# Survey drone that needs no runway

**Who needs it, and why**
- Mapping and inspection operators work long lines and large blocks from fields, tracks and clearings.
- They own the aircraft, fly it most working days and pay for every repair.
- The product is a battery-electric fixed-wing drone that takes off and lands vertically.

**Goals**
- 4 hours in the air with a 1 kg mapping camera, at 21 m/s and an average draw of 670 W.
- Other sensors of up to 5 kg, carried outside the hull.
- Take-off mass 26 kg at most with the 5 kg load, and 22 kg with the camera.
- Landings at a sink rate of 0.5 m/s, with some sideways drift.

**It must fit**
- Span up to 3.6 m; length up to 2.2 m with everything that sticks out.
- Taken apart, it goes into the operators' transport case, 1800 × 680 × 480 mm inside.
- Battery system of 44.4 V nominal, for the chargers they have.
- Camera body 76 × 100 × 62 mm, with a lens 20 mm long and 58 mm across below and four M4 threads on 50 × 60 mm above.

**Environment**
- Work in rain and dust: IP54.

**Upkeep**
- Made ready in the field with hand tools only.
- A failed motor or control-surface actuator is changed in the field, without cutting or gluing.

**Business**
- 120 aircraft a year.
- A premium product: buyers compare flying hours and repair bills before price.
- The maker is a small builder of light airframes. It has no composite laminating, and the volume doesn't pay for hardened tooling.

The designer's answer:

## What four hours and 26 kg ask for

I size everything at 26 kg, or 255 N.

- **Drag.** With 25 W for avionics, 645 W drive the aircraft. At 60% drive efficiency that allows 0.6 × 645 / 21 = 18 N, a glide ratio of 14.
- **Hover.** Each of four rotors lifts 64 N.
- **Landing.** The sink energy is ½ × 26 × 0.5² = 3.3 J.

## Hovering for minutes, flying for hours

| Layout | At the brief's limits | Verdict |
|---|---|---|
| Multirotor | 4.5 kW × 4 h = 18 kWh, some 55 kg of packs | impossible |
| Wing with tilting front rotors | each tilt joint carries up to 140 N; propellers sized for 64 N would cruise at 9 N | saves a motor, adds two wearing joints |
| Wing, four fixed lift rotors, one pusher | stopped rotors add drag; nothing tilts | chosen |

The span is 3.2 m and the wing area about 0.87 m². Induced drag is 255² / (270 × π × 3.2² × 0.8) = 9.4 N, which leaves 9 N for everything else. The lift coefficient is 255 / (270 × 0.87) = 1.1. That is high: if the section stalls at 1.35, the stall comes near 19 m/s. The wing must grow to 1.2² × 255 / (270 × 1.35) = 1.01 m² to cruise a fifth above the stall, at some cost in mass and drag, and its trailing edge must stay clear of the rear discs.

The tail sits about 0.9 m behind the wing, on a pylon. Its shallow V turns only sin 10° = 17% of its force sideways, so a ventral fin steadies the yaw and the ailerons lead the turns. The fin is also the rear foot.

## Skins without laminating

| Airframe | Result |
|---|---|
| Printed skins, 1.2 mm | 1.44 m² of wing skin weighs 1.85 kg, in several joined lengths |
| Ribs under film | light, but one front rotor alone twists the wing with 140 N × 0.54 m = 76 N m |
| Formed 1 mm ABS on plywood ribs | 1.5 kg, one piece per surface, a closed box in torsion: chosen |

A formed shell needs only a one-sided tool, which suits 120 a year. The shapes therefore have draft at their partings, and openings have corners that a router can cut.

Behind the leading edges and the cone's seams, bonded strips of formed 0.5 mm ABS join the shells; glass tape would have to be laid wet. At the boom the wing's section encloses 8,800 mm², so the 76 N m put 76,000 / (2 × 8,800) = 4.3 N/mm into the strip: 9 MPa in shear, against some 20.

## Lift drives on two booms

The rotors stand 1034 mm apart across and 1078 mm along. They hang under the booms, so thrust presses each motor against its mount. In plan the rear discs clear the wing by only about 15 mm, but they turn some 80 mm below it.

- **Torque.** Ideal hover power is 630 W per rotor. At a figure of merit of 0.65 and 5,100 rpm this is 1.8 N m, against 2.2 N m rated and 4 N m peak.
- **Thrust.** 4 × 140 / 255 gives 2.2 times the weight.
- **Mount.** 140 N × 46 mm bends its 5 mm plate to about 48 MPa.
- **Boom.** A 35 × 1 mm tube has a section modulus of 883 mm³. From rotor to post face, 140 N × 516 mm / 883 = 82 MPa, against a yield of about 240. A doubler backs the cable hole. Posts are bonded round the tube, so the boom bolts need no holes in it.

Motor, controller and pod form one unit, held in the boom by two M4 screws.

## Wings that slide on

A 30 × 27 mm carbon joiner runs out to the booms. In a 2 g turn, 255 N × 0.68 m over 912 mm³ gives 190 MPa. A 16 mm joiner, 108 mm behind it, takes torsion at the root. Two latches hold each wing, and a blind-mate connector closes as it slides home. The tail cone joins the fuselage in the same way, on two 12 mm spars.

## Pusher and control surfaces

The pusher needs about 1 N m in cruise and is rated 2.5. Its 110 N of full thrust presses the firewall's rim on the last cone frame; the tail spars take the torque.

An aileron, 600 × 60 mm, needs roughly 0.25 N m at cruise, and a ruddervator half that. The servos give 1 N m rated and 2.4 peak. Aramid strips under the top skins are the hinges: they seal the gap and have no pins to wear.

## Landing gear

The front feet carry 77% of the weight. A sprung 7075 bow takes its share of the sink energy at about 270 N and 9 mm per leg. Where it leaves its seat, 270 × 122 / 200 = 165 MPa. The bolts go into bars between two keels, which pass the load to two 6 mm frames.

## Energy and electrics

Four packs of 22.2 V and 38 Ah, two in series and two in parallel, hold 3,374 Wh at 44.4 V. With 12% in reserve and 150 Wh for two minutes of hover, 2,820 Wh remain: 4.2 hours at 670 W.

The packs feed a fused power module with a motor switch, then two bus bars. Heavy leads run to the wing roots, along the booms and to the pusher's controller in the belly. Avionics and servos have separate fused outputs. Two hoses join the nose probe to its pressure sensor. The compass in use stands in the nose, over 400 mm ahead of the bus bars, but only about 120 mm from the packs' leads. Their field at hover current has to be worked out, and the compass or the leads moved if it is too strong.

## Pieces

| Pieces | Material | Process |
|---|---|---|
| Hull, hatch, cone, pods, skins, seam strips | ABS, 0.5 to 1.5 mm | thermoformed, routed |
| Tips, fairings, saddles, most blocks, servo hatches | ASA | printed |
| Frames, keels, most ribs, webs | birch plywood, mostly 3 to 6 mm | laser-cut, varnished |
| Boom ribs, horns, plates | 6061 | laser-cut |
| Booms | 6061 tube | bent |
| Motor mounts, firewall and ring | 6061 | turned; mounts also milled |
| Leg bow | 7075 | laser-cut, rolled |
| Bus bars | copper | laser-cut, tapped, tinned |
| Joiners, sleeves, spar caps, tail spars | carbon | bought |

Motors, propellers, controllers, the pusher's shaft sensor, servos, latches, connectors, packs and avionics are also bought.

## Assembly and service

1. Bond the plywood skeleton, set it in the lower shell and close the upper one.
2. Build each wing on its lower skin, then close it.
3. Close the cone halves round their frames and spars.
4. Bolt on the legs, and fit the electronics and the camera through the hatch and the belly. Slide on the wings, bolt the booms under them, slide on the cone with the tail, close the latches and fit the propellers.
5. Lower the packs through the hatch, slide them aft and plug them in.

A servo comes out on its hatch: four screws and the pushrod's screw. A lift motor's screws are reached through the top of its pod.

## Check against the brief

- **4 h, 21 m/s, 670 W:** missed. At 26 kg, 21 m/s is only a tenth above the stall, and a fifth takes the larger wing. Its chord, its room ahead of the rear discs, its mass and its drag have to be worked out. Nor is the draw shown: the drag of wing sections, hull, pods, legs and stopped rotors has to be summed against the 9 N left for it. At 670 W the sum gives 4.2 h, but the larger wing's drag eats into the 0.2 h to spare, and a 38 Ah pack of 2.6 kg is at the top of its class.
- **22 kg with camera: missed.** The estimate is about 26 kg with leads; formed plastic, metal booms and the larger packs that they need cost the difference. Would you accept 26 kg, or rather some two hours at 26 − 5.2 = 20.8 kg on two packs? The larger wing's extra mass comes on top of both, and has still to be worked out.
- **5 kg load within 26 kg: missed.** The belly has four M4 inserts, centred 674 mm aft of the nose and near the balance point, but on four packs the camera alone already brings the aircraft to the limit. The load must fly on two packs, without the camera: 26 − 1 + 5 − 5.2 = 24.8 kg, for about half the hours; balance, peak current and the larger wing's share of the mass are still open.
- **Landing at 0.5 m/s:** to be tested, above all with drift on the fin.
- **Span and length:** met, 3.2 m against 3.6 m, and 1.98 m from the front rotors' discs to the pusher's propeller against 2.2 m.
- **Transport case:** to be tested. The longest piece is a wing of 1.46 m; packing everything together, with the larger wing, is unproven.
- **44.4 V and camera fit:** met for the voltage, 2 × 22.2 V, for the camera's body, which passes a 112 × 120 mm opening, and for its threads, with plate holes on 50 × 60 mm. Charging is open: one pack has half the chargers' voltage, so two need a series lead, which isn't in the model yet. Which chargers do the operators have? Whether the lens sees past the edge of the 52 mm window port is to be tested.
- **IP54:** to be tested. Only the fuselage is sealed. Wings, pods and cone drain; the pusher controller's fins stand in the wet. Servos, motors, the shaft sensor and connectors out there are themselves bought to IP54, and join the test.
- **Hand tools; motor and servo changes without glue:** to be tested. Motors and servos come out by their screws, but the plugs and service loops of their leads have still to be tried in the booms and the cone. A lift controller is bonded to its mount, so it is exchanged with the pod unit.
- **No laminating or hardened tools, at 120 a year:** met for laminating, the rest to be tested. The skins need only simple forming tools, and no seam is laid up wet: formed ABS strips are bonded behind the leading edges and the cone's seams. Their joints have to be tested.
- **Flying most working days, and repair bills:** not shown. Fatigue of booms, bow and glued joints and wear of latches and connectors have to be tested, and spare wings and pod units priced. Packs worn by 5% already use up the 0.2 h.
- **Premium price:** not costed.

One more weak spot: the pusher's tips pass 268 − 259 = 9 mm above level ground. It must stand still at take-off and landing, and upright blades would touch tall grass. Its controller therefore parks the two blades level, by a magnetic sensor on the firewall that reads the shaft's end. Whether the brake holds them there in gusts is to be tested; if the sensor fails, grass can still touch them, and a safe way to land without it has to be worked out.

The model that follows doesn't have the larger wing yet. That wing and your answer on the mass hold up its release. A 5 kg load stays on the ground until its mass, balance and current are settled, and so does the camera on two packs.

design.py (build123d, millimetres) builds the pieces and their assembly, and ends with product, the parts list, where each made piece names the folder of its shop programs. Its other words: bodies: what moves as one, the first standing still; joins: how the copies of a body hold; joints: a tree, each at 0 in the pose drawn; loops: pins that close a linkage; cables: drawn only; order: each copy with the way it comes from, and how far; show: about six seconds of the product at work; carries: the load of its use; yearly: how many are made in a year; spec: the ratings, loads, sizes and flows of such a product; drives: what moves each axis; tools: tool points with their payload; balances: it walks, flies, swims or balances. Part 1 of 4:

FILE: design.py
"""VTOL fixed-wing survey drone: 3.2 m span, four lift rotors on two booms, V-tail and pusher.

X runs toward the left wing, Y aft from the nose, Z up from the floor.
"""
import math
from collections import namedtuple
from functools import cache

from build123d import *


GLUE = 0.15  # bond line
SEAM = 0.09  # each half shell stands this far off its parting plane
GAP = 0.5  # round hatches and covers
FORMED = 0.25  # room for the free face of a formed shell
PLY, RIB, KEEL = 4, 3, 6  # frames and decks; ribs and webs; leg frame, battery frame and keels
SEAM_STRIP, NOSE_LAP = 0.5, 10  # formed strip behind the butt seams of the shells, and how far it runs back from a leading edge
ROUTER_R = 1.5

# Fuselage and tail cone: station, half width, belly, crown
HULL = [(0, 6, 250, 262), (16, 24, 238, 275), (40, 45, 228, 289), (70, 68, 218, 307), (120, 94, 203, 332), (200, 119, 186, 362), (300, 134, 178, 387), (400, 138, 176, 399),
        (500, 134, 178, 401), (600, 126, 181, 397), (700, 115, 184, 389), (800, 102, 188, 379), (900, 88, 195, 369), (1000, 73, 204, 358), (1100, 59, 213, 347),
        (1200, 49, 220, 336), (1300, 42, 224, 326), (1400, 38, 227, 318), (1500, 36, 228, 312), (1600, 38, 228, 309), (1690, 40, 228, 308), (1750, 40, 228, 308)]
HULL_WALL, WATERLINE, THRUST_Z = 1.5, 256, 268
FULL_UP, FULL_DOWN, LEAN = 2.1, 2.4, 0.04  # fullness of the section above and below its widest line; its draft at the partings
NOSE_Y, COLLAR_Y, TAIL_JOINT, ROUND_Y, CONE_END = 20, 1167, 1185, 1600, 1716
KNOB_Y, KNOB_D, GNSS_Y, GNSS_D, BUTTON_Y, HEADING_Y, HEADING_D, STEM_D = 527, 24, 783, 44, 1104, 1145, 24, 8
PROBE_D, PROBE_L = 6, 150
BREATHER_Y, BREATHER_ANGLE, BREATHER_D, BREATHER_L = 462, 124, 4, 8

# Hatch, frames and bays
HATCH_Y, HATCH_Z, GASKET, COAMING_W = (285, 890), 346, 3, 12
FRAME_Y = dict(nose=133, front=HATCH_Y[0], leg=407, battery=KNOB_Y, main=646, rear=799, aft=HATCH_Y[1], tail=1114)
COAMING_Z, HATCH_EDGE = HATCH_Z - GASKET - PLY, HATCH_Z + 1.5  # the shell laps over the coaming's edge
GASKET_FREE, GASKET_W, BOSS, TONGUE_W, LINTEL_Z, HATCH_TILT = 5, 4, (24, 20), 24, 338, 5.5  # the closed hatch squeezes its gasket by a quarter or more all round
FORMER_Y, PIN_X, PIN_Y = (297, KNOB_Y - BOSS[1] / 2 - GLUE - RIB / 2, 878), 30, 294.6
LONGERON_W, FLOOR_Z, PACK_FLOOR_Z, PACK_FLOOR_W, TRAY_TENON, DECK_Z, CENTRE_RIB_X = 14, 206, 202, 148, 60, 298, 74
PACK, PACK_Y, PACK_HANDLE, STRAP_Y, STRAP_W, STRAP_T = (90, 210, 64), 525, (18, 6, 44), (480, 590), 25, 1.2
PACK_LEAD_X, PACK_SOCKET, PACK_SOCKET_X, PACK_SOCKET_Z, PACK_WAY, BUFFER = 62, (36, 16, 22), 105, (234, 304), (95, 241), (36, 100, 15)
PACK_BAY_X = PACK[0] + 1  # half the way that the packs take through the coaming and the frames
PACK_SLIDE, GATE_Y, GATE_STEM, GATE_TAB, GATE_EAR = 113, PACK_Y - PACK[1] / 2 - PLY / 2 - 0.2, 56, 40, 5
BAY_X, BAY_Y, BAY_LAP, BAY_SCREWS = 70, (143, 277), 14, [(y, -90 + a) for y, b in ((175, 34), (250, 29)) for a in (-b, b)]
CAMERA_Y, CAMERA, CAMERA_HOLES, ISOLATOR, ISOLATOR_PITCH = 210, (76, 100, 62), (50, 60), 15, 92
PORT_D, GLASS, GLASS_Z, BELLY_MOUNT_Y, BELLY_HOLES, BELLY_INSERT_Z = 52, (55, 2), 192.5, 674, (48, 32), 198
ESC_Y, ESC_SEAT, PUSH_ESC, ESC_FINS, COOLING_PLATE, COOLING_SCREWS = 1000, 4.8, (76, 36, 14), (66, 26, 10), (108, 50, 2), (98, 34)
FLOOR_TOP, SPACER, MODULE_Y, BUS_Y, BUS, BUS_HOLES, TERMINALS = FLOOR_Z + PLY, 12, 674, (722, 754), (96, 12, 5), 86, (28, 9, -9, -28)
BARRIER, BARRIER_TABS = (100, 38), (45, 6)
BOARD_Y, BOARD, BOARD_HOLES, BEC_Y = 840, (72, 58, 1.6), (62, 48), 783
BOARD_SOCKETS = dict(supply=(0, -23), pilot=(-18, 22), camera=(0, 22), radio=(18, 22))
TRAY_Z, TRAY_T, TRAY_HOLE_X, PILOT_Y, RADIO_Y, RADIO_X = COAMING_Z + PLY, 2, 30, 722, 828, 19

# Lifting surfaces in their own frames: u along the span, v aft, w up. le, te: v on the centreline and its growth with u.
# tip: along the curl, and how far leading and trailing edge have moved aft. Sections, spars, ribs and hinges
Panel = namedtuple("Panel", "frame le te camber thick wall root end tip_length tip_curl tip spar ribs hinge flap up down")
WING = Panel((533, 299, 2.1, 1.25), (0, 0.099), (379, -0.034), 0.044, 0.135, 1, 141, 1466, 151, 45,
             ((0, 0, 0), (0.25, 10, 3), (0.5, 32, 10), (0.75, 76, 20), (0.9, 133, 27), (1, 208, 33)), 0.42, (290, 420, 508.3, 526.6, 788, 1090, 1412), 0.74, (800, 600), 22, 28)
TAIL = Panel((1451, 332, 0, 10), (0, 0.362), (253, 0.096), 0, 0.105, 0.8, 34, 436, 63, 53,
             ((0, 0, 0), (0.25, 10, 3), (0.5, 31, 8), (0.75, 69, 15), (0.9, 106, 19), (1, 149, 21)), 0.28, (66, 240, 414), 0.70, (85, 328), 28, 20)
SPIGOT, CAP, STRIP, HINGE_GAP, WEB_Y, END_RIB = 12, (10, 2), (20, 0.5), 0.4, 14.5, 2
JOINERS = [(672, 316, 30, 27, 524, 0.1), (780, 307.5, 16, 13, WING.ribs[0], 0.2)]  # y, z, outside, bore, half length, play in the sleeve
ROOT_RIB_T, BOOM_RIBS, BOOM_RIB_T, BOOM_RIB_SLOT, SERVO_WAY = 14, WING.ribs[2:4], 2, 12, (785, 312, 12)
BRACE_T, BRACE_R, BRACE_U, HORN_BLOCK_T, TIP_WALL = 2, 5, (20, 120), 9, 1.2
SPAR_BLOCK, SPAR_BLOCK_X = (50, 24), (185, 390)
ROOT_PLUG_Y, ROOT_PLUG_Z, ROOT_CABLE_D = 733, 311, 25
SOCKET, PLUG_L, PLUG_NOSE = (46, 16, 22), 14, 14  # blind-mate connectors
LATCH_Y, LATCH_W, LATCH_L, KEEPER_L, LATCH_DEPTH, TAIL_LATCH_ANGLE = (628, 819), 29, 55, 15, 11, 16
LATCH_SCREWS, KEEPER_SCREWS = [(50.5, -7), (50.5, 7)], [(-6.5, -4.5), (-6.5, 4.5)]
SERVO, SERVO_AT, SERVO_LUGS, ARM, HORN_DROP, LINK_X = (33, 35.5, 15), (14, -39, 9.5), (-30.2, 12.2), 22, 10, 5.2
SERVO_BAY, SERVO_BAY_AT, SERVO_SCREWS, SERVO_PILOT, SERVO_FRAME_H, HATCH_T = (48, 52), (27, -48), (60, 36), 1.7, 8, 2.4

BOOM_X, ROTOR_Y, BOOM_D, BOOM_WALL, BOOM_Z, POD_Z = 517, (125, 1203), 35, 1, 273, 258
BOOM_START, BOOM_LEVEL, BOOM_SLOPE, BOOM_R = 48, 130, 7, 150  # from the rotor's axis
BOOM_Y, BOOM_BOLT_Y, BOLT_HOLE_D = sum(ROTOR_Y) / 2, (648, 814), 12
POST_W, POST_RING_D, HARD_POINT, HARD_POINT_Z = 14, 42, (16, 25, 9), 305
BOOM_PLUG_Y, BOOM_LEAD_Z, BOOM_CABLE_D, DOUBLER_L, DOUBLER_T, DOUBLER_ANGLE = 745, 320.5, 18, 70, 1.5, 120
POD = [(-82, 5, -4, 4), (-74, 17, -11, 11), (-60, 29, -17, 17), (-35, 43, -21, 22), (0, 51, -23, 26), (35, 45, -21, 25), (70, 32, -19, 23), (100, 22, -18.5, 21), (120, 18.8, -18.7, 18.85), (126, 18.5, -18.8, 18.6)]
POD_WALL, POD_END, POD_TILT, POD_MID, POD_HOLE = 1, 120, 3, 251.7, 93
SADDLE = [(530, 291.8), (550, 294), (570, 299), (590, 304), (660, 305), (780, 305), (860, 301.5), (890, 296), (915, 293.2), (935, 291.8)]  # station, top
SADDLE_WALL, SADDLE_ROOM = 1.2, (568, 868)
MOUNT_Z, MOUNT_T, MOUNT_TIP, MOUNT_PLUG, MOUNT_BORE, MOUNT_SCREW_Y = 3, 5, -19, 28, 25, (58, 70)
LEAD_D, LEAD_X, LEAD_Z = 7, (-8.4, 0, 8.4), -1.3  # holes for the phase leads
ESC_AT, ESC_L = BOOM_START + MOUNT_PLUG + GLUE, 44
Motor = namedtuple("Motor", "d base_d base bell cap seat shaft pcd")
LIFT, PUSH = Motor(87, 60, 11, 33, 36, 40, 8, 32), Motor(82, 78, 15, 47, 52, 75, 8, 30)
MOTOR_SHAFT, BEARING, PROP_BORE, PROP_SCREWS, PROP_THREAD, SLOTS, POLES = 12, (21, 5), 10, 20, 7, 24, 28
# Blades: radius, chord, leading edge ahead of the axis
LIFT_BLADE = [(11, 22, 11), (28, 25, 13), (50, 38, 18), (80, 44, 22), (130, 42, 23), (180, 37, 22), (230, 30, 20), (268, 22, 17), (286, 14, 12), (294, 6, 5)]
PUSH_BLADE = [(11, 19, 9), (30, 22, 11), (55, 35, 17), (85, 44, 21), (120, 44, 21), (160, 37, 18), (200, 27, 14), (235, 16, 9), (253, 9, 5), (259, 5, 2)]
LIFT_PITCH, PUSH_PITCH, HUB, BLADE_ANGLE = 183, 254, (32, 12), 45

# Fin: height, leading edge
FIN = [(0, 1728), (8, 1692), (24, 1659), (60, 1617), (125, 1562), (175, 1523), (210, 1495), (250, 1464)]
FIN_TE, FIN_RAKE, FIN_THICK, SHOE_Z = 1743, 0.304, 0.08, 24
TAIL_BOLT_Y, TAIL_SEAT_Z = (1500, 1616), 343
PYLON = [(1418, 7, 315), (1435, 12, 321), (1452, 16, 329), (1470, 19, 334), (1520, 21, 334), (1600, 20, 334), (1660, 14, 334), (1696, 6, 333)]  # station, half width, top
FIREWALL_D, FIREWALL_L, FIREWALL_WEB, FIREWALL_RIM, FIREWALL_BORE, FIREWALL_RING_D = 71, 14, 4, 5, 12, 75.8
TAIL_SPAR, TAIL_SPAR_Z, TAIL_SPAR_END, CONE_FRAME_Y, RING_END = (12, 8), (245, 291), CONE_END - 1, (*TAIL_BOLT_Y, CONE_END - FIREWALL_L - PLY / 2), 1245
FIREWALL_LEAD_D, FIREWALL_LEADS = 8.5, [Pos(-21, 0), Pos(21, 5), Pos(21, -5)]
SERVO_LEAD, DRAIN_Y, DRAIN_D = (9, 1560, 7), 1684, 2.5

LEG_Y, FOOT_Y, LEG_TOP, LEG_T, LEG_FLAT, LEG_R, LEG_ANGLE, LEG_W, FOOT_W, LEG_L, FOOT_L = 432, 366, 174, 5, 66, 68, 66, 48, 22, 134, 14
LEG_BOLT_X, LEG_BOLT_Y, NUT_BAR, NUT_BAR_Z, KEEL_X, KEEL_TENON_Z = 48, 13, (12, 38, 10), 190, 60, 194.5
LEG_BOLTS = [(x * LEG_BOLT_X, y * LEG_BOLT_Y) for x in (-1, 1) for y in (-1, 1)]


# ---------------------------------------------------------------- shapes that many pieces share
def sind(a):
    return math.sin(math.radians(a))


def cosd(a):
    return math.cos(math.radians(a))


def tand(a):
    return sind(a) / cosd(a)


def steps(a, b, count):
    return [a + (b - a) * k / (count - 1) for k in range(count)]


def block(x0, x1, y0, y1, z0, z1):
    return Solid.make_box(x1 - x0, y1 - y0, z1 - z0, Plane((x0, y0, z0)))


def rod(d, z0, z1):
    return Solid.make_cylinder(d / 2, z1 - z0, Plane((0, 0, z0)))


def faired(rows, stretch=lambda s: s):
    """A smooth function through a table: the first column gives the others."""
    knots = [stretch(row[0]) for row in rows]
    curves = [Edge.make_spline(list(zip(knots, column)), parameters=knots).geom_adaptor() for column in list(zip(*rows))[1:]]
    return lambda s: [curve.Value(stretch(s)).Y() for curve in curves]


def outline(*runs):
    """A closed wire of splines through the runs of points, with straight lines between them."""
    runs = [[Vector(p) for p in run] for run in runs]
    edges = []
    for run, following in zip(runs, runs[1:] + runs[:1]):
        if len(run) > 1:
            edges.append(Edge.make_spline(run, parameters=list(range(len(run)))))
        if (run[-1] - following[0]).length > 1e-6:
            edges.append(Edge.make_line(run[-1], following[0]))
    return Wire(edges)


def hull_plane(y):
    return Location(Plane.XZ.offset(-y))


def twin(place, flip="y"):
    """The place of the right-hand copy; flip names the piece's own axis that is reversed."""
    plane, across = Plane(place), lambda v: Vector(-v.X, v.Y, v.Z)
    return Location(Plane(across(plane.origin), across(plane.x_dir) * (-1 if flip == "x" else 1), across(plane.z_dir) * (-1 if flip == "z" else 1)))


def both(*places, flip="y"):
    return [*places, *(twin(place, flip) for place in places)]


def spot(place, x=0, y=0, z=0):
    return (place * Pos(x, y, z)).position


def blunted(piece, by=1.2):
    """Cuts off the point where a piece runs out aft and upward."""
    y, z = (max(tuple(corner)[k] for corner in piece.vertices()) - by for k in (1, 2))
    return piece & block(-2000, 2000, y - 2000, y, z - 2000, z)


def feather_edge(body, plane, land=0.7):
    """What is cut off the body's lower outline in that plane, so that it ends in a land one bead wide"""
    points = [plane.to_local_coords(edge @ t) for edge in body.edges() for t in steps(0, 1, 300)]
    first, last = min(q.X for q in points), max(q.X for q in points)
    low = [min((q for q in points if abs(q.X - x) < 2), key=lambda q: q.Y) for x in steps(first + 5, last - 5, 25)]
    cut = outline([(q.X, q.Y + land) for q in low], [(low[-1].X, low[-1].Y - 30)], [(low[0].X, low[0].Y - 30)])
    return Solid.extrude(plane.offset(-100) * Face(cut), plane.z_dir * 200)


def right_hand(piece):
    return mirror(piece, Plane.YZ)


OVER = Rot(180, 0, 0)


def quadrant(angle, fullness):
    """A point of the unit section, from the side (0) over the crown (90)."""
    c, s = abs(cosd(angle)), abs(sind(angle))
    r = (1 - LEAN) * (c ** fullness + s ** fullness) ** (-1 / fullness) + LEAN / (c + s)
    return r * cosd(angle), r * sind(angle)


def inset_row(table, s, inset):
    """Half width, bottom and top at s, moved in square to the surface."""
    slopes = [(b - a) / 0.2 for a, b in zip(table(s - 0.1), table(s + 0.1))]
    return [size + way * inset * math.hypot(1, slope) for size, slope, way in zip(table(s), slopes, (-1, 1, -1))]


def half_section(point, start):
    """Half a section from the angle start, run on with draft past both ends of its parting."""
    points = [Vector(point(start + a)) for a in steps(0, 180, 13)]
    past = [points[k] + (points[k] - Vector(point(start + a))).normalized() * (points[k] - points[n]).length for k, n, a in ((0, 1, 0.5), (-1, -2, 179.5))]
    return [past[0], *points, past[1]]


# ---------------------------------------------------------------- the hull's surface
hull_row = faired(HULL, lambda y: math.sqrt(y + 30))
UPPER, LOWER, SIDE = 0, 180, -90


def hull_point(y, angle, inset=0):
    w, belly, crown = inset_row(hull_row, y, inset)
    t = min(max((y - TAIL_JOINT) / (ROUND_Y - TAIL_JOINT), 0), 1)
    rounding = t * t * (3 - 2 * t)
    mid = WATERLINE + (THRUST_Z - WATERLINE) * rounding
    fullness, height = (FULL_UP, crown - mid) if sind(angle) > 0 else (FULL_DOWN, mid - belly)
    a, b = quadrant(angle, fullness + (2 - fullness) * rounding)
    return Vector(w * a, y, mid + height * b)


def hull_at(y, z, inset=0):
    """Half the hull's width at that height."""
    low, high = -90, 90
    for _ in range(24):
        angle = (low + high) / 2
        low, high = (angle, high) if hull_point(y, angle, inset).Z < z else (low, angle)
    return hull_point(y, low, inset).X


def hull_floor(y, x, inset=0):
    """The belly's height so far off the centreline."""
    low, high = -90, 0
    for _ in range(24):
        angle = (low + high) / 2
        low, high = (angle, high) if hull_point(y, angle, inset).X < x else (low, angle)
    return hull_point(y, low, inset).Z


def hull_place(y, angle):
    """On the skin: X aft, Z outward."""
    aft = hull_point(y + 1, angle) - hull_point(y - 1, angle)
    return Location(Plane(hull_point(y, angle), aft, aft.cross(hull_point(y, angle + 4) - hull_point(y, angle - 4))))


@cache
def hull_half(start, inset, y0, y1):
    count = max(round((y1 - y0) / 36), 7)
    return Solid.make_loft([outline(half_section(lambda a: hull_point(s * s - 30, a, inset), start)) for s in steps(math.sqrt(y0 + 30), math.sqrt(y1 + 30), count)])


def whole_section(point, y):
    """The sections of both half shells, from parting to parting."""
    halves = [half_section(point, start) for start in ((UPPER, LOWER) if y < TAIL_JOINT else (SIDE, -SIDE))]
    curves = [Edge.make_spline(half, parameters=list(range(15))).geom_adaptor() for half in halves]
    return Wire([Edge.make_spline(half[1:-1], [Vector(curve.DN(t, 1)) for t in (1, 13)], parameters=list(range(13)), scale=False) for half, curve in zip(halves, curves)])


def hull_ring(y, inset):
    return whole_section(lambda a: hull_point(y, a, inset), y)


@cache
def hull_solid(inset, y0, y1):
    return Solid.make_loft([hull_ring(y, inset) for y in steps(y0, y1, 7)])


FUSELAGE_SPAN, CONE_SPAN, INSIDE = (NOSE_Y - 5, COLLAR_Y + 14), (TAIL_JOINT - 8, CONE_END + 8), HULL_WALL + GLUE


@cache
def hull_shell(start):
    with BuildPart() as shell:
        add(hull_half(start, 0, *FUSELAGE_SPAN))
        add(block(-200, 200, NOSE_Y + SEAM, COLLAR_Y - SEAM, *((WATERLINE + SEAM, 500) if start == UPPER else (0, WATERLINE - SEAM))), mode=Mode.INTERSECT)
        add(hull_half(start, HULL_WALL, *FUSELAGE_SPAN), mode=Mode.SUBTRACT)
    return shell.part


def waterline(z, inset, y0, y1, more=0):
    """The plan outline of the hull at that height."""
    left = [(hull_at(y, z, inset) + more, y) for y in steps(y0, y1, 13)]
    return Face(outline(left, [(-x, y) for x, y in reversed(left)]))


# ---------------------------------------------------------------- wing and tail surfaces
def panel_place(p):
    y, z, incidence, dihedral = p.frame
    return Pos(0, y, z) * Rot(0, -dihedral, 0) * Rot(-incidence, 0, 0)


def edges_at(p, u):
    """Leading and trailing edge of the skin's inner face."""
    return p.le[0] + p.le[1] * u + p.wall, p.te[0] + p.te[1] * u - p.wall


def naca(t, side, camber, thick):
    """A point of the unit four-digit section; t is the root of the chord fraction."""
    f = t * t
    mean = camber * (1 - ((f - 0.4) / (0.4 if f < 0.4 else 0.6)) ** 2)
    return f, mean + side * 5 * thick * (0.2969 * t - 0.126 * f - 0.3516 * f ** 2 + 0.2843 * f ** 3 - 0.1036 * f ** 4)


def foil_point(le, te, t, side, camber, thick, grow, sweep=0):
    (f, h), a, b = naca(t, side, camber, thick), naca(t - 1e-4, side, camber, thick), naca(t + 1e-4, side, camber, thick)
    nv, nw, k = -side * (b[1] - a[1]), side * (b[0] - a[0]), 1 + sweep ** 2
    size = math.sqrt(k * nv ** 2 + nw ** 2)
    return le + f * (te - le) + grow * k * nv / size, h * (te - le) + side * SEAM + grow * nw / size


def foil(p, le, te, side, grow, f0=0, f1=1):
    return [foil_point(le, te, t, side, p.camber, p.thick, grow, p.le[1]) for t in steps(math.sqrt(f0), math.sqrt(f1), 17)]


def foil_wire(p, le, te, grow, f0=0, f1=1):
    """The whole section in the plane u = 0."""
    top, bottom = ([(0, v, w) for v, w in foil(p, le, te, side, grow, f0, f1)] for side in (1, -1))
    return outline(top, bottom[::-1]) if f0 else outline(top[:0:-1] + [(0, top[0][1], 0)] + bottom[1:])


def fraction(p, u, v):
    le, te = edges_at(p, u)
    return (v - le) / (te - le)


def height(p, u, v, side, grow=0):
    le, te = edges_at(p, u)
    f, h = naca(math.sqrt(fraction(p, u, v)), side, p.camber, p.thick)
    slope = (naca(math.sqrt(f + 1e-4), side, p.camber, p.thick)[1] - h) / 1e-4
    return h * (te - le) + side * (SEAM + grow * math.hypot(1, slope))


def skin_point(p, u, f, side, grow=0):
    return Vector(u, *foil_point(*edges_at(p, u), math.sqrt(f), side, p.camber, p.thick, grow))


def skin_place(p, u, f, side, grow=0):
    """On the skin: X outboard along the straight line of the surface, Y aft, Z up."""
    out = skin_point(p, u + 1, f, side, grow) - skin_point(p, u, f, side, grow)
    return Location(Plane(skin_point(p, u, f, side, grow), out, out.cross(skin_point(p, u, f + 1e-3, side, grow) - skin_point(p, u, f - 1e-3, side, grow))))


def plan_place(p, u, f):
    """In the chord plane, with X along a line of one chord fraction."""
    a, b = skin_point(p, u, f, 1), skin_point(p, u + 1, f, 1)
    return Location(Plane((u, a.Y, 0), (1, b.Y - a.Y, 0), (0, 0, 1)))


@cache
def panel_solid(p, grow, u0, u1, f0=0, f1=1):
    return Solid.make_loft([Pos(u, 0, 0) * foil_wire(p, *edges_at(p, u), grow, f0, f1) for u in (u0, u1)], ruled=True)


@cache
def skin_band(p, side):
    def band(u):
        le, te = edges_at(p, u)
        outer, inner = ([(u, v, w) for v, w in foil(p, le, te, side, grow)] for grow in (p.wall, 0))
        land = [[(u, te + p.wall, SEAM + p.wall / 2)], [(u, te + p.wall, SEAM)]] if side > 0 else [[(u, te + 0.75 * p.wall, -SEAM)]]
        return outline(outer, *land, inner[::-1])
    return Solid.make_loft([band(u) for u in steps(p.root + SEAM, p.end - SEAM, 5)])


def flap_place(p):
    return plan_place(p, p.flap[0], p.hinge)


def hinge_place(p):
    """On the hinge axis at the horn: the middle of the hinge strip, X along the axis."""
    return skin_place(p, p.flap[0], p.hinge, 1, -(GLUE + STRIP[1] / 2))


def flap_height(p, x, y, side, grow=0):
    at = spot(flap_place(p), x, y)
    return height(p, at.X, at.Y, side, grow)


def flap_setback(p):
    """The lower skin starts this far behind the hinge, so that the surface can go down."""
    return round((flap_height(p, 0, 0, 1) - flap_height(p, 0, 0, -1)) * tand(p.down) + 2)


def servo_hatch_place(p):
    at = spot(flap_place(p), *SERVO_BAY_AT)
    skin = Plane(skin_place(p, at.X, fraction(p, at.X, at.Y), -1, p.wall))
    axis = Plane(hinge_place(p)).x_dir
    return Location(Plane(skin.origin, axis - skin.z_dir * axis.dot(skin.z_dir), skin.z_dir))


def servo_place(p):
    """On the servo's shaft at the top of its case; the shaft lies parallel to the hinge."""
    hatch, axis = Plane(servo_hatch_place(p)), Plane(hinge_place(p)).x_dir
    origin = spot(servo_hatch_place(p), SERVO_AT[0] - SERVO_BAY_AT[0], SERVO_AT[1] - SERVO_BAY_AT[1], SERVO_AT[2])
    origin += axis * (SERVO_AT[0] - (origin - spot(flap_place(p), z=horn_z(p))).dot(axis))
    return Location(Plane(origin, axis, hatch.z_dir - axis * axis.dot(hatch.z_dir)))


def horn_z(p):
    return round(flap_height(p, 0, 0, -1, p.wall) - HORN_DROP)


def horn_place(p):
    """The horn lies square to the hinge; the origin is its hole, on its inboard face."""
    return Location(Plane(spot(flap_place(p), z=horn_z(p)), Plane(hinge_place(p)).x_dir, Plane(hinge_place(p)).x_dir.cross(Plane(flap_place(p)).y_dir)))


def link_ends(p):
    return spot(servo_place(p), LINK_X - SERVO_AT[0], 0, -ARM), spot(horn_place(p), LINK_X)


def link_place(p):
    arm, horn = link_ends(p)
    return Location(Plane(arm, horn - arm, Plane(hinge_place(p)).x_dir))


def local(place, x, y, z):
    return spot(place.inverse(), x, y, z)


WING_AT, TAIL_AT = panel_place(WING), panel_place(TAIL)


def latch_places():
    """On the wing's skin at the root joint."""
    skins = [Plane(skin_place(WING, WING.root, fraction(WING, WING.root, local(WING_AT, WING.root, y, 325).Y), 1, WING.wall)) for y in LATCH_Y]
    return [Location(Plane(skin.origin, Vector(0, 1, 0).cross(skin.z_dir), skin.z_dir)) for skin in skins]


TAIL_LATCH = hull_place(TAIL_JOINT, TAIL_LATCH_ANGLE)
ALONG_X = Rot(0, 90, 0)


def in_wing(place):
    return WING_AT.inverse() * place


def joiner_place(joiner):
    return Pos(0, *joiner[:2]) * ALONG_X


def root_plug_place():
    at = local(WING_AT, WING.root, ROOT_PLUG_Y, ROOT_PLUG_Z)
    return Location(Plane((WING.root - 0.2, at.Y, at.Z), (0, 1, 0), (1, 0, 0)))


def boom_plug_place():
    return Location(Plane((BOOM_X, BOOM_PLUG_Y, BOOM_Z + BOOM_D / 2 + DOUBLER_T + 2 * GLUE + PLUG_L + 0.4), (0, 1, 0), (0, 0, -1)))


TAIL_PLUG = Location(Plane((0, TAIL_JOINT - 0.2, THRUST_Z), (1, 0, 0), (0, 1, 0)))


def plug_body(socket=SOCKET):
    return socket[0] - 2, socket[1] - 2


def plug_window(size, z0, z1, wall=0):
    x, y = (side / 2 + GLUE + wall for side in size[:2])
    return block(-x, x, -y, y, z0, z1)


def skin_openings(p, side):
    """What the router takes out of a skin, in plan."""
    flap = flap_place(p) * Pos(p.flap[1] / 2, 100 - HINGE_GAP) * RectangleRounded(p.flap[1] + 2.4, 200, ROUTER_R)
    found = [("control surface", flap)]
    if side < 0:
        found.append(("servo bay", flap_place(p) * Pos(*SERVO_BAY_AT) * RectangleRounded(*SERVO_BAY, 3)))
    if p is WING:
        for y in BOOM_BOLT_Y:
            at = local(WING_AT, BOOM_X, y, HARD_POINT_Z + (20 if side > 0 else -8))
            found.append(("boom bolt", Pos(at.X, at.Y) * (Circle(BOLT_HOLE_D / 2) if side > 0 else RectangleRounded(POST_W + 2.4, POST_W + 2.4, ROUTER_R))))
        if side > 0:
            found += [("latch", Pos(p.root, place.position.Y) * RectangleRounded(2 * LATCH_L, LATCH_W, ROUTER_R)) for place in latch_places()]
        else:
            at = spot(in_wing(boom_plug_place()), z=10)
            found.append(("boom socket", Pos(at.X, at.Y) * RectangleRounded(SOCKET[1] + 0.4, SOCKET[0] + 0.4, ROUTER_R)))
    return found


def servo_screw_places(p):
    return [servo_hatch_place(p) * Pos(x * SERVO_SCREWS[0] / 2, y * SERVO_SCREWS[1] / 2, -HATCH_T) * OVER for x in (-1, 1) for y in (-1, 1)]


# ---------------------------------------------------------------- fin, pods and boom
fin_le = faired(FIN, lambda z: math.sqrt(z + 2))


def fin_side(z, grow, f0=0, f1=1):
    """One side of the fin's section. The table gives the outer leading edge."""
    sweep = min(fin_le(z - 0.5)[0] - fin_le(z + 0.5)[0], 1.4)
    le, te = fin_le(z)[0] + HULL_WALL * math.hypot(1, sweep), FIN_TE - FIN_RAKE * z - HULL_WALL
    return [Vector(x, y, z) for y, x in (foil_point(le, te, t, 1, 0, FIN_THICK, grow, sweep) for t in steps(math.sqrt(f0), math.sqrt(f1), 15))]


@cache
def fin_half(grow):
    """The left half, run on with draft past the parting."""
    def section(z):
        side = fin_side(z, grow)
        tail = [[side[-1] + Vector(-0.7 * grow, 0.55 * grow, 0)]] if grow else []
        return outline(side, *tail, [(-6 + grow, side[-1].Y + grow + 3.5, z)], [(-6 + grow, side[0].Y - 0.5, z)])
    return Solid.make_loft([section(s * s) for s in steps(math.sqrt(SHOE_Z - 4), math.sqrt(FIN[-1][0] - 5), 9)])


pod_row = faired(POD, lambda t: math.sqrt(t + 90))
POD_AT = Pos(0, 0, POD_MID) * Rot(POD_TILT, 0, 0)


@cache
def pod_half(start, inset):
    def point(t, angle):
        w, bottom, top = inset_row(pod_row, t, inset)
        a, b = quadrant(angle, 2.15)
        return w * a, t, b * (top if b > 0 else -bottom)
    return Solid.make_loft([outline(half_section(lambda a: point(s * s - 90, a), start)) for s in steps(math.sqrt(POD[0][0] + inset + 90), math.sqrt(POD[-1][0] + 90), 16)])


def boom_path():
    """Corners of the boom's centre line (y from its middle, z)."""
    half, run = BOOM_Y - ROTOR_Y[0], (BOOM_Z - POD_Z) / tand(BOOM_SLOPE)
    front = [(BOOM_START - half, POD_Z), (BOOM_LEVEL - half, POD_Z), (BOOM_LEVEL + run - half, BOOM_Z)]
    return front + [(-y, z) for y, z in reversed(front)]


# Front left, rear left, front right, rear right: on the rotor's axis at floor level, Y toward the wing
ROTORS = [Pos(side * BOOM_X, y, 0) * Rot(0, 0, turn) for side in (1, -1) for y, turn in zip(ROTOR_Y, (0, 180))]
MOTOR_AT = Pos(0, 0, POD_Z + MOUNT_Z) * OVER
PUSHER_AT = Pos(0, CONE_END, THRUST_Z) * Rot(-90, 0, 0)


def bolt_circle(m):
    return [Pos(m.pcd / 2 * cosd(a), m.pcd / 2 * sind(a)) for a in (45, 135, 225, 315)]


FIREWALL_SCREWS = [Location(Plane((0, CONE_END - FIREWALL_L + 5, THRUST_Z), z_dir=(cosd(a), 0, sind(a)))) * Pos(0, 0, FIREWALL_RING_D / 2) for a in (45, -45, 135, 225)]
FIREWALL_SPARS = [Pos(0, THRUST_Z - z) for z in TAIL_SPAR_Z]
MOUNT_SCREWS = [Pos(0, y, -BOOM_D / 2) * OVER for y in MOUNT_SCREW_Y]


# ---------------------------------------------------------------- fuselage
def hatch_opening():
    with BuildSketch() as plan:
        add(waterline(HATCH_EDGE, 0, *HATCH_Y, GAP))
        fillet(plan.vertices(), ROUTER_R)
    return plan.sketch


def bay_opening():
    return Pos(0, sum(BAY_Y) / 2) * RectangleRounded(2 * BAY_X, BAY_Y[1] - BAY_Y[0], ROUTER_R)


def cooling_opening():
    return Pos(0, ESC_Y) * RectangleRounded(COOLING_PLATE[1] + 2, COOLING_PLATE[0] + 3, 4)


def upper_shell_holes():
    """Place, diameter and depth of each drilled hole; the drill comes in along -Z of the place."""
    holes = [(SPINE[y] * Pos(0, 0, 2), STEM_D + 0.2, 7) for y in (BUTTON_Y, HEADING_Y)]
    for y, z, d in [(y, z, d + 2.5) for y, z, d, *_ in JOINERS] + [(ROOT_PLUG_Y, ROOT_PLUG_Z, ROOT_CABLE_D)]:
        holes += [(place, d, 45) for place in both(Pos(hull_at(y - d / 2, z - d / 2) + 2, y, z) * ALONG_X)]
    return holes


BELLY_BOLTS = [Pos(0, BELLY_MOUNT_Y) * place for place in GridLocations(*BELLY_HOLES, 2, 2)]


def lower_shell_holes():
    return [(Pos(x, LEG_Y + y, LEG_TOP) * OVER, 5.5, 14) for x, y in LEG_BOLTS] + [(place * Pos(0, 0, BELLY_INSERT_Z - 17) * OVER, 4.5, 9) for place in BELLY_BOLTS]


def drilled(holes):
    return [place * rod(d, -depth, 0) for place, d, depth in holes]


@cache
def make_upper_shell():
    opening = hatch_opening()
    with BuildPart() as shell:
        add(hull_shell(UPPER))
        extrude(Pos(0, 0, HATCH_Z - 10) * opening, 100, dir=(0, 0, 1), mode=Mode.SUBTRACT)  # hatch seam
        add(drilled(upper_shell_holes()), mode=Mode.SUBTRACT)
    return shell.part


def make_lower_shell():
    openings = [bay_opening(), cooling_opening()]
    with BuildPart() as shell:
        add(hull_shell(LOWER))
        for opening in openings:
            extrude(opening, WATERLINE - 20, mode=Mode.SUBTRACT)
        add(drilled(lower_shell_holes()), mode=Mode.SUBTRACT)
    return shell.part


def hatch_holes():
    return [(Pos(0, KNOB_Y, KNOB_Z + 1), 6.5, 7), (SPINE[GNSS_Y] * Pos(0, 0, 2), STEM_D + 0.2, 7), (BREATHER_AT * Pos(0, 0, 2), BREATHER_D + 0.2, 7)]


def make_hatch():
    with BuildPart() as hatch:
        add(hull_shell(UPPER))
        add(block(-200, 200, HATCH_Y[0] + GAP, HATCH_Y[1] - GAP, HATCH_EDGE, 500), mode=Mode.INTERSECT)
        add(drilled(hatch_holes()), mode=Mode.SUBTRACT)
    return hatch.part


BAY_SCREW_AT = [hull_place(y, angle) for y, angle in BAY_SCREWS]


def cover_holes():
    return [(place * Pos(0, 0, 2), 3.2, 6) for place in BAY_SCREW_AT] + [(Pos(0, CAMERA_Y, GLASS_Z - 15) * OVER, PORT_D, 35)]


def make_payload_cover():
    with BuildPart() as cover:
        add(hull_shell(LOWER))
        add(block(GAP - BAY_X, BAY_X - GAP, BAY_Y[0] + GAP, BAY_Y[1] - GAP, 0, WATERLINE), mode=Mode.INTERSECT)
        add(drilled(cover_holes()), mode=Mode.SUBTRACT)
    return cover.part


def make_window_ring():  # holds the glass square to the lens
    with BuildPart() as ring:
        with BuildSketch(Plane((0, CAMERA_Y, GLASS_Z + GLASS[1]))):
            Circle(GLASS[0] / 2 + 2.5)
            Circle(PORT_D / 2, mode=Mode.SUBTRACT)
        extrude(amount=-15)
        add(hull_half(LOWER, INSIDE, 120, 300), mode=Mode.INTERSECT)
        add(Pos(0, CAMERA_Y, GLASS_Z) * rod(GLASS[0] + 2 * GLUE, 0, 5), mode=Mode.SUBTRACT)
    return ring.part


def make_camera_window():
    with BuildPart() as glass:
        add(rod(GLASS[0], 0, GLASS[1]))
    return glass.part


BAY_WINDOW, BAY_SEAL = (2 * (BAY_X - BAY_LAP), BAY_Y[1] - BAY_Y[0] - BAY_LAP), (4, 1.5)
BAY_REBATE = HULL_WALL + 0.7 * BAY_SEAL[1]


def make_payload_frame():
    length = BAY_Y[1] - BAY_Y[0]
    plan = Pos(0, sum(BAY_Y) / 2, 150) * RectangleRounded(BAY_WINDOW[0] + 2 * BAY_SEAL[0] + 1.4, BAY_WINDOW[1] + 2 * BAY_SEAL[0] + 1.4, 8)
    rebate = extrude(plan, 80) - hull_half(LOWER, BAY_REBATE, 115, 305)
    with BuildPart() as frame:
        with BuildSketch(Plane((0, sum(BAY_Y) / 2, 150))):
            RectangleRounded(2 * BAY_X + 16, length + 10, 8)
            RectangleRounded(*BAY_WINDOW, 4, mode=Mode.SUBTRACT)
        extrude(amount=80)
        add(hull_half(LOWER, INSIDE, 120, 300), mode=Mode.INTERSECT)
        add(hull_half(LOWER, INSIDE + 9.8, 115, 305), mode=Mode.SUBTRACT)
        add(rebate, mode=Mode.SUBTRACT)
        add([place * rod(2.3, -10.2, 0) for place in BAY_SCREW_AT], mode=Mode.SUBTRACT)  # blind, as they lie outside the seal
    return frame.part


def make_payload_seal():  # at its free thickness; the cover squeezes it by 30%
    with BuildPart() as seal:
        with BuildSketch(Plane((0, sum(BAY_Y) / 2, 150))):
            RectangleRounded(BAY_WINDOW[0] + 2 * BAY_SEAL[0] + 0.6, BAY_WINDOW[1] + 2 * BAY_SEAL[0] + 0.6, 8)
            RectangleRounded(BAY_WINDOW[0] + 0.6, BAY_WINDOW[1] + 0.6, 4, mode=Mode.SUBTRACT)
        extrude(amount=80)
        add(hull_half(LOWER, BAY_REBATE - BAY_SEAL[1], 120, 300), mode=Mode.INTERSECT)
        add(hull_half(LOWER, BAY_REBATE, 115, 305), mode=Mode.SUBTRACT)
    return seal.part


def make_belly_mount():
    """Takes the rated payload under the balance point, on four M4; the power floor closes its holes"""
    with BuildPart() as mount:
        with BuildSketch(Plane((0, BELLY_MOUNT_Y, FLOOR_Z))):
            Rectangle(BELLY_HOLES[0] + 3, BELLY_HOLES[1] + 3)
            Rectangle(BELLY_HOLES[0] - 3, BELLY_HOLES[1] - 3, mode=Mode.SUBTRACT)
            with GridLocations(*BELLY_HOLES, 2, 2):
                Circle(6)
                Circle(2.2, mode=Mode.SUBTRACT)
        extrude(amount=-30)
        add(hull_half(LOWER, INSIDE, 620, 730), mode=Mode.INTERSECT)
        add([place * rod(5, BELLY_INSERT_Z - 8, FLOOR_Z) for place in BELLY_BOLTS], mode=Mode.SUBTRACT)
    return mount.part


# The pusher's controller comes out from below on its plate, and its fins stand in the slipstream. On the plate's inner face: X aft, Z outward
COOLING_AT = hull_place(ESC_Y, -90) * Pos(0, 0, -ESC_SEAT)
COOLING_WINDOW = (PUSH_ESC[0] + 3, PUSH_ESC[1] + 3)


def make_cooling_frame():
    recess = COOLING_AT.inverse() * extrude(cooling_opening(), WATERLINE) & block(-80, 80, -50, 50, 0, 20)
    with BuildPart() as frame:
        with BuildSketch(Plane.XY.offset(-6.4)):
            RectangleRounded(COOLING_PLATE[0] + 14, COOLING_PLATE[1] + 12, 8)
            RectangleRounded(*COOLING_WINDOW, 3, mode=Mode.SUBTRACT)
        extrude(amount=14)
        add(COOLING_AT.inverse() * hull_half(LOWER, INSIDE, 920, 1080), mode=Mode.INTERSECT)
        add(recess, mode=Mode.SUBTRACT)
        with BuildSketch():
            RectangleRounded(*(side + 2 * BAY_SEAL[0] + 1.4 for side in COOLING_WINDOW), 7)
        extrude(amount=-0.7 * BAY_SEAL[1], mode=Mode.SUBTRACT)  # seat of the seal
        add([place * rod(7.5, -9.4, -2) for place in GridLocations(*COOLING_SCREWS, 2, 2)])
        add([place * rod(2.3, -8.2, 0) for place in GridLocations(*COOLING_SCREWS, 2, 2)], mode=Mode.SUBTRACT)
    return frame.part


def make_cooling_seal():  # at its free thickness; the plate squeezes it by 30%
    with BuildPart() as seal:
        with BuildSketch(Plane.XY.offset(-0.7 * BAY_SEAL[1])):
            RectangleRounded(*(side + 2 * BAY_SEAL[0] + 0.6 for side in COOLING_WINDOW), 7)
            RectangleRounded(*(side + 0.6 for side in COOLING_WINDOW), 3, mode=Mode.SUBTRACT)
        extrude(amount=BAY_SEAL[1])
    return seal.part


def make_cooling_plate():
    with BuildPart() as plate:
        with BuildSketch():
            RectangleRounded(*COOLING_PLATE[:2], 3)
            RectangleRounded(ESC_FINS[0] + 2, ESC_FINS[1] + 2, 1, mode=Mode.SUBTRACT)
            with GridLocations(*COOLING_SCREWS, 2, 2):
                Circle(1.6, mode=Mode.SUBTRACT)
        extrude(amount=COOLING_PLATE[2])
    return plate.part


def make_pusher_controller():
    with BuildPart() as controller:
        add(Pos(0, 0, -PUSH_ESC[2]) * case(*PUSH_ESC))
        with BuildSketch():
            with Locations(*[(0, y) for y in steps(0.6 - ESC_FINS[1] / 2, ESC_FINS[1] / 2 - 0.6, 7)]):
                Rectangle(ESC_FINS[0], 1.2)
        extrude(amount=ESC_FINS[2])
    return controller.part


def make_nose_cap():
    with BuildPart() as cap:
        add(hull_solid(0, 0, NOSE_Y - 0.7))
        add(Solid.make_loft([Pos(0, dy, 0) * hull_ring(NOSE_Y - 0.9, 0) for dy in (0, 0.9 - SEAM)]))  # a land for the feather edge
        add(Solid.make_loft([hull_ring(y, INSIDE) for y in (NOSE_Y - 1, NOSE_Y + 3, NOSE_Y + 7.5)]))  # spigot, held between the shells
        add(Solid.make_loft([Pos(0, dy, 0) * hull_ring(NOSE_Y + 7.3, INSIDE) for dy in (0, 1.2)]))
        add(PROBE_AT * rod(PROBE_D + 0.3, -NOSE_Y - 10, 1), mode=Mode.SUBTRACT)
    return cap.part


SPINE = {y: hull_place(y, 90) * Pos(0, 0, GLUE if y == GNSS_Y else 0.05) for y in (GNSS_Y, BUTTON_Y, HEADING_Y)}
BREATHER_AT = hull_place(BREATHER_Y, BREATHER_ANGLE)
PROBE_AT = Pos(0, 0, WATERLINE) * Rot(90, 0, 0)


def make_pitot_probe():
    with BuildPart() as probe:
        with BuildSketch(Plane.XZ):
            Polygon((1, -NOSE_Y - 18), (PROBE_D / 2, -NOSE_Y - 18), (PROBE_D / 2, PROBE_L - 5), (1.5, PROBE_L), (1, PROBE_L), align=None)
        revolve(axis=Axis.Z)
        with Locations(Pos(0, 0, PROBE_L - 35) * ALONG_X):
            Cylinder(0.5, PROBE_D, mode=Mode.SUBTRACT)  # static ports
    return probe.part


def frame_outline(y, thickness=PLY):
    """The inside of the two half shells at the narrower face of a frame."""
    def narrow(angle):
        a, b = (hull_point(y + way * thickness / 2, angle, INSIDE) for way in (-1, 1))
        return min((Vector(q.X, q.Z) for q in (a, b)), key=lambda q: math.hypot(q.X, q.Y - WATERLINE))
    return Face(whole_section(narrow, y))


def longeron_inner(y):
    return hull_at(y, WATERLINE, INSIDE) - LONGERON_W


def frame(y, windows, top=None, holes=(), slots=(), thickness=PLY):
    """A plywood frame. windows: half width, sill, lintel, corner radius; top: where a U-frame ends under the coaming; holes: x, z, diameter;
    slots, on both sides: x, z, width, height, corner radius."""
    notch = min(longeron_inner(y - thickness / 2), longeron_inner(y + thickness / 2)) - GLUE
    with BuildPart() as plate:
        with BuildSketch():
            add(frame_outline(y, thickness))
            with Locations((notch + 20, WATERLINE), (-notch - 20, WATERLINE)):
                Rectangle(40, PLY + 2 * GLUE, mode=Mode.SUBTRACT)
            for half, sill, lintel, radius in windows:
                with Locations((0, (sill + lintel) / 2)):
                    RectangleRounded(2 * half, lintel - sill, radius, mode=Mode.SUBTRACT)
            if top:
                with Locations((0, top + 50)):
                    Rectangle(400, 100, mode=Mode.SUBTRACT)
            for x, z, d in holes:
                with Locations((x, z)):
                    Circle(d / 2, mode=Mode.SUBTRACT)
            for x, z, width, high, radius in slots:
                with Locations(*{(x, z), (-x, z)}):
                    if radius:
                        RectangleRounded(width, high, radius, mode=Mode.SUBTRACT)
                    else:
                        Rectangle(width, high, mode=Mode.SUBTRACT)
        extrude(amount=thickness / 2, both=True)
    return plate.part


SIDE_WAY = (104, 274, 14)  # cables pass the packs through these holes
SIDE_WAYS = [(x * SIDE_WAY[0], *SIDE_WAY[1:]) for x in (1, -1)]
TRAY_MORTISE, KEEL_MORTISE = (0, PACK_FLOOR_Z + PLY / 2, TRAY_TENON + 2 * GLUE, PLY + 2 * GLUE, 0), (KEEL_X, KEEL_TENON_Z, KEEL + 2 * GLUE, KEEL + 2 * GLUE, 0)

# The packs slide aft against a foam buffer, with their handles ahead and their leads outboard; each is plugged by hand into the leg frame
PACKS = [Pos(x * PACK[0] / 2, PACK_Y, PACK_FLOOR_Z + PLY + (level + 0.5) * PACK[2]) for level in (0, 1) for x in (1, -1)]
PACK_WINDOWS = [(PACK_FLOOR_W / 2 + 1, PACK_FLOOR_Z, 400, 1), (PACK_BAY_X, PACK_FLOOR_Z + PLY - GAP, 400, 4)]  # a seat for the tray, and the packs' room over it
PACK_SOCKETS = [Location(Plane((x * PACK_SOCKET_X, FRAME_Y["leg"] - 7, z), (0, 0, 1), (0, -1, 0))) for z in PACK_SOCKET_Z for x in (1, -1)]


def make_nose_frame():
    return frame(FRAME_Y["nose"], [(64, 222, DECK_Z - 8, 28), (26, DECK_Z + 8, 322, 7)])


def make_front_frame():
    return frame(FRAME_Y["front"], [(88, PACK_FLOOR_Z + 18, DECK_Z - 8, 24), (62, DECK_Z + 10, COAMING_Z - 6, 10)], holes=SIDE_WAYS, slots=[TRAY_MORTISE])


def make_leg_frame():  # stands between the bow and its feet, and spreads a landing into the sides
    sockets = [(PACK_SOCKET_X, z, PACK_SOCKET[1] + 2 * GLUE, PACK_SOCKET[0] + 2 * GLUE, 0) for z in PACK_SOCKET_Z]
    return frame(FRAME_Y["leg"], PACK_WINDOWS, COAMING_Z, SIDE_WAYS, [KEEL_MORTISE, *sockets], KEEL)


def make_battery_frame():
    return frame(FRAME_Y["battery"], PACK_WINDOWS, COAMING_Z, SIDE_WAYS, [KEEL_MORTISE, *[(PACK_SOCKET_X, z, 9, 24, 4) for z in PACK_SOCKET_Z]], KEEL)


def make_main_frame():
    return frame(FRAME_Y["main"], [], COAMING_Z, SIDE_WAYS, [TRAY_MORTISE, (41, 270, 42, 104, 12), (*PACK_WAY, 9, 42, 4)])


def make_keel():
    """Bonded to each end of the leg block, it takes the bow's pitching moment to the leg frame and the battery frame"""
    y0, y1 = FRAME_Y["leg"] + KEEL / 2, FRAME_Y["battery"] - KEEL / 2
    with BuildPart() as keel:
        with BuildSketch():
            add(Face(outline([(y, hull_floor(y, KEEL_X + KEEL / 2, INSIDE)) for y in steps(y0, y1, 5)], [(y1, PACK_FLOOR_Z)], [(y0, PACK_FLOOR_Z)])))
            with Locations(((y0 + y1) / 2, KEEL_TENON_Z)):
                Rectangle(y1 - y0 + 2 * KEEL, KEEL)
            with Locations((STRAP_Y[0], PACK_FLOOR_Z)):
                Rectangle(STRAP_W + 2, 2 * STRAP_T + 1, mode=Mode.SUBTRACT)
        extrude(amount=KEEL / 2, both=True)
    return keel.part


def make_rear_frame():
    return frame(FRAME_Y["rear"], [(58, FLOOR_Z, 400, 7)], COAMING_Z)


def make_aft_frame():
    return frame(FRAME_Y["aft"], [(52, FLOOR_Z + 16, LINTEL_Z, 34)])


def make_tail_frame():
    return frame(FRAME_Y["tail"], [(30, THRUST_Z - 12, THRUST_Z + 12, 9)], holes=[(0, z, TAIL_SPAR[0] + 5.3) for z in TAIL_SPAR_Z] + [(0, 320, 20)])


def make_longeron():  # backs the seam between the shells
    stations = steps(FRAME_Y["nose"] - 40, FRAME_Y["tail"] + 30, 25)
    outer = [(hull_at(y, WATERLINE + PLY / 2, INSIDE), y) for y in stations]
    with BuildPart() as strip:
        extrude(Face(outline(outer, [(longeron_inner(y), y) for y in reversed(stations)])), PLY / 2, both=True)
    return strip.part


ISOLATORS = [Pos(x * ISOLATOR_PITCH / 2, CAMERA_Y + y * ISOLATOR_PITCH / 2) for x in (-1, 1) for y in (-1, 1)]


def make_nose_deck():
    with BuildPart() as deck:
        with BuildSketch():
            add(waterline(DECK_Z + PLY, INSIDE, FRAME_Y["nose"] + PLY / 2, FRAME_Y["front"] - PLY / 2))
            with Locations(*ISOLATORS):
                Circle(2.25, mode=Mode.SUBTRACT)
            with Locations((0, CAMERA_Y + 18)):
                RectangleRounded(64, 76, 12, mode=Mode.SUBTRACT)
            with Locations((-76, CAMERA_Y + 10), (76, CAMERA_Y + 10)):
                SlotOverall(90, 30, rotation=90, mode=Mode.SUBTRACT)
        extrude(amount=PLY)
    return deck.part


def make_battery_tray():
    y0, y1 = FRAME_Y["front"] + PLY / 2, FRAME_Y["main"] - PLY / 2
    with BuildPart() as tray:
        with BuildSketch():
            with Locations((0, (y0 + y1) / 2)):
                Rectangle(PACK_FLOOR_W, y1 - y0)
                Rectangle(TRAY_TENON, y1 - y0 + 2 * PLY)
            for y, width, length in ((348, 96, 88), (488, 64, 52), (584, 64, 88)):
                with Locations((0, y)):
                    RectangleRounded(width, length, 12, mode=Mode.SUBTRACT)
            with Locations((0, GATE_Y)):
                Rectangle(GATE_TAB + 0.6, PLY + 0.4, mode=Mode.SUBTRACT)
        extrude(amount=PLY)
    return tray.part


FLOOR_POSTS = [Pos(x * BUS_HOLES / 2, y) for y in BUS_Y for x in (-1, 1)] + [Pos(x * BOARD_HOLES[0] / 2, BOARD_Y + y * BOARD_HOLES[1] / 2) for x in (-1, 1) for y in (-1, 1)]


def make_power_floor():
    y0, y1 = FRAME_Y["main"] + PLY / 2, FRAME_Y["aft"] - PLY / 2
    with BuildPart() as floor:
        with BuildSketch():
            with Locations((0, (y0 + y1) / 2)):
                Rectangle(102, y1 - y0)
            with Locations((0, sum(BUS_Y) / 2), (0, BOARD_Y)):
                RectangleRounded(44, 44, 10, mode=Mode.SUBTRACT)
            with Locations(*FLOOR_POSTS):
                Circle(2, mode=Mode.SUBTRACT)
            with Locations(*[(x * BARRIER_TABS[0], sum(BUS_Y) / 2) for x in (-1, 1)]):
                Rectangle(BARRIER_TABS[1] + 2 * GLUE, RIB + 2 * GLUE, mode=Mode.SUBTRACT)
        extrude(amount=PLY)
    return floor.part


def make_bus_barrier():  # stands between the two poles; the avionics' leads pass under it
    with BuildPart() as wall:
        with BuildSketch():
            with Locations((0, BARRIER[1] / 2)):
                RectangleRounded(*BARRIER, 1)
            RectangleRounded(2 * BARRIER_TABS[0] - 12, 14, 3, mode=Mode.SUBTRACT)
            with Locations(*[(x * BARRIER_TABS[0], 0) for x in (-1, 1)]):
                Rectangle(BARRIER_TABS[1], 2 * PLY)
        extrude(amount=RIB / 2, both=True)
    return wall.part


def make_centre_rib():  # carries the sleeves between the main and the rear frame
    y0, y1 = FRAME_Y["main"] + PLY / 2, FRAME_Y["rear"] - PLY / 2
    with BuildPart() as rib:
        with BuildSketch():
            Polygon((y0, 284), (y1, 284), (y1, 328), (700, COAMING_Z - 2), (y0, COAMING_Z - 2), align=None)
            for y, z, d, *_ in JOINERS:
                with Locations((y, z)):
                    Circle(d / 2 + 1 + GLUE, mode=Mode.SUBTRACT)
            with Locations((ROOT_PLUG_Y, ROOT_PLUG_Z - 2)):
                SlotOverall(56, 34, mode=Mode.SUBTRACT)
        extrude(amount=PLY / 2, both=True)
    return rib.part


HATCH_RING_Y = (HATCH_Y[0] + PLY / 2 + 1, HATCH_Y[1] - PLY / 2 - 1)
HATCH_PINS = [Pos(x, PIN_Y) for x in (PIN_X, -PIN_X)]
TRAY_SCREWS = [Pos(x, joiner[0]) for joiner in JOINERS for x in (-TRAY_HOLE_X, TRAY_HOLE_X)]


def hatch_ring(width):
    y0, y1 = HATCH_RING_Y
    return waterline(HATCH_Z + RIB, INSIDE, y0, y1) - waterline(HATCH_Z + RIB, INSIDE, y0 + width, y1 - width, -width)


def make_hatch_frame():
    plan = hatch_ring(COAMING_W)
    with BuildPart() as ring:
        with BuildSketch():
            add(plan)
            with Locations(*HATCH_PINS):
                Circle(2.05, mode=Mode.SUBTRACT)
        extrude(amount=RIB)
    return ring.part


def make_hatch_gasket():  # very soft closed-cell foam (10 kPa grade), drawn at its free thickness about the middle of its gap
    plan = hatch_ring(GASKET_W)
    with BuildPart() as ring:
        extrude(plan, GASKET_FREE, dir=(0, 0, 1))
    return ring.part


def make_hatch_tongue():
    """Hooks under the aft frame's lintel, and so holds the rear of the hatch down on its gasket"""
    bar, former, toe = HATCH_RING_Y[1] - COAMING_W - 0.5, FORMER_Y[2] - RIB / 2 - GLUE, FRAME_Y["aft"] + 1.5
    with BuildPart() as tongue:
        with BuildSketch(Plane.YZ):
            Polygon((bar - 5, LINTEL_Z - 6.5), (toe, LINTEL_Z - 6.5), (toe, LINTEL_Z - 0.8), (toe - 1, LINTEL_Z - 0.05), (toe - 3, LINTEL_Z - 0.05), (toe - 5, LINTEL_Z - 1.5), (bar, LINTEL_Z - 1.5),
                    (bar, HATCH_Z + RIB + GLUE), (former, HATCH_Z + RIB + GLUE), (former, HATCH_Z + 19), (bar - 5, HATCH_Z + 19), align=None)
        extrude(amount=TONGUE_W / 2, both=True)
    return tongue.part


GATE_HALF = round(hull_at(GATE_Y, HATCH_Z + RIB, INSIDE) - COAMING_W + GATE_EAR)


def make_pack_gate():
    """Drops into the tray and the coaming between the packs' handles, and keeps the packs against their buffer; the hatch holds it down"""
    sill = PACK_FLOOR_Z + PLY
    left = [(GATE_TAB / 2, sill - PLY + 0.3), (GATE_TAB / 2, sill), (GATE_STEM / 2, sill), (GATE_STEM / 2, COAMING_Z - 14), (GATE_HALF, COAMING_Z - 12), (GATE_HALF, HATCH_Z - 0.5)]
    with BuildPart() as gate:
        with BuildSketch():
            Polygon(*left, *[(-x, z) for x, z in reversed(left)], align=None)
            with Locations((0, COAMING_Z - 22)):
                Circle(11, mode=Mode.SUBTRACT)  # for a finger
        extrude(amount=PLY / 2, both=True)
    return gate.part


def make_coaming():
    y0, y1 = HATCH_RING_Y
    with BuildSketch() as windows:
        add(waterline(HATCH_Z + RIB, INSIDE, y0 + COAMING_W, y1 - COAMING_W, -COAMING_W))
        with Locations((0, PACK_Y - PACK_SLIDE)):
            RectangleRounded(2 * PACK_BAY_X, PACK[1] + 4, 3)  # the packs go down here
        with Locations((0, KNOB_Y), *[(0, joiner[0]) for joiner in JOINERS]):
            Rectangle(300, 18, mode=Mode.SUBTRACT)  # cross bars for the knob and the tray
    with BuildPart() as ring:
        with BuildSketch():
            add(waterline(COAMING_Z + PLY, INSIDE, HATCH_Y[0] + PLY / 2, HATCH_Y[1] - PLY / 2))
            add(windows.sketch, mode=Mode.SUBTRACT)
            with Locations(*TRAY_SCREWS):
                Circle(2, mode=Mode.SUBTRACT)
            with Locations(*HATCH_PINS):
                Circle(2.4, mode=Mode.SUBTRACT)
            with Locations((0, GATE_Y)):
                Rectangle(2 * GATE_HALF + 0.6, PLY + 0.4, mode=Mode.SUBTRACT)
        extrude(amount=PLY)
    return ring.part


def hatch_former(y):
    """Closed, so that rain stays outside the gasket and the knob's pull reaches both sides."""
    with BuildPart() as former:
        with BuildSketch():
            add(frame_outline(y, RIB))
            with Locations((0, HATCH_Z + RIB - 150)):
                Rectangle(400, 300, mode=Mode.SUBTRACT)
        extrude(amount=RIB / 2, both=True)
    return former.part


def make_front_former():
    return hatch_former(FORMER_Y[0])


def make_middle_former():
    return hatch_former(FORMER_Y[1])


def make_rear_former():
    return hatch_former(FORMER_Y[2])


KNOB_SEAL = (14, 1.5)  # squeezed by a fifth, it also keeps the knob from shaking loose
KNOB_Z, KNOB_BLOCK_X, KNOB_BLOCK_H, KNOB_L, KNOB_THREAD = round(hull_point(KNOB_Y, 90).Z + 0.8 * KNOB_SEAL[1], 1), 86, 40, 28, 16


def make_knob_block():
    """Bridges the hatchway, and takes the knob's pull into both arms of the battery frame"""
    with BuildPart() as post:
        with BuildSketch(Plane.XZ):
            Polygon((-KNOB_BLOCK_X, 0), (KNOB_BLOCK_X, 0), (KNOB_BLOCK_X, 4), (9, KNOB_BLOCK_H), (-9, KNOB_BLOCK_H), (-KNOB_BLOCK_X, 4), align=None)
            with Locations((-19, 12), (19, 12)):
                Circle(7, mode=Mode.SUBTRACT)
        extrude(amount=8, both=True)
        with Locations((0, 0, KNOB_BLOCK_H)):
            Hole(3.5, 13)
    return post.part


def make_knob_boss():
    """Under the hatch; the knob draws it down on the knob block, which sets the gasket's squeeze"""
    with BuildPart() as boss:
        with BuildSketch(Plane((0, KNOB_Y, TRAY_Z + KNOB_BLOCK_H))):
            RectangleRounded(*BOSS, 1.5)
            Circle(3.3, mode=Mode.SUBTRACT)
        extrude(amount=30)
        add(hull_half(UPPER, HULL_WALL + 0.05, KNOB_Y - 40, KNOB_Y + 40), mode=Mode.INTERSECT)
    return boss.part


def make_knob_seal():  # at its free thickness
    with BuildPart() as washer:
        add(rod(KNOB_SEAL[0], -KNOB_SEAL[1], 0))
        Hole(3, KNOB_SEAL[1])
    return washer.part
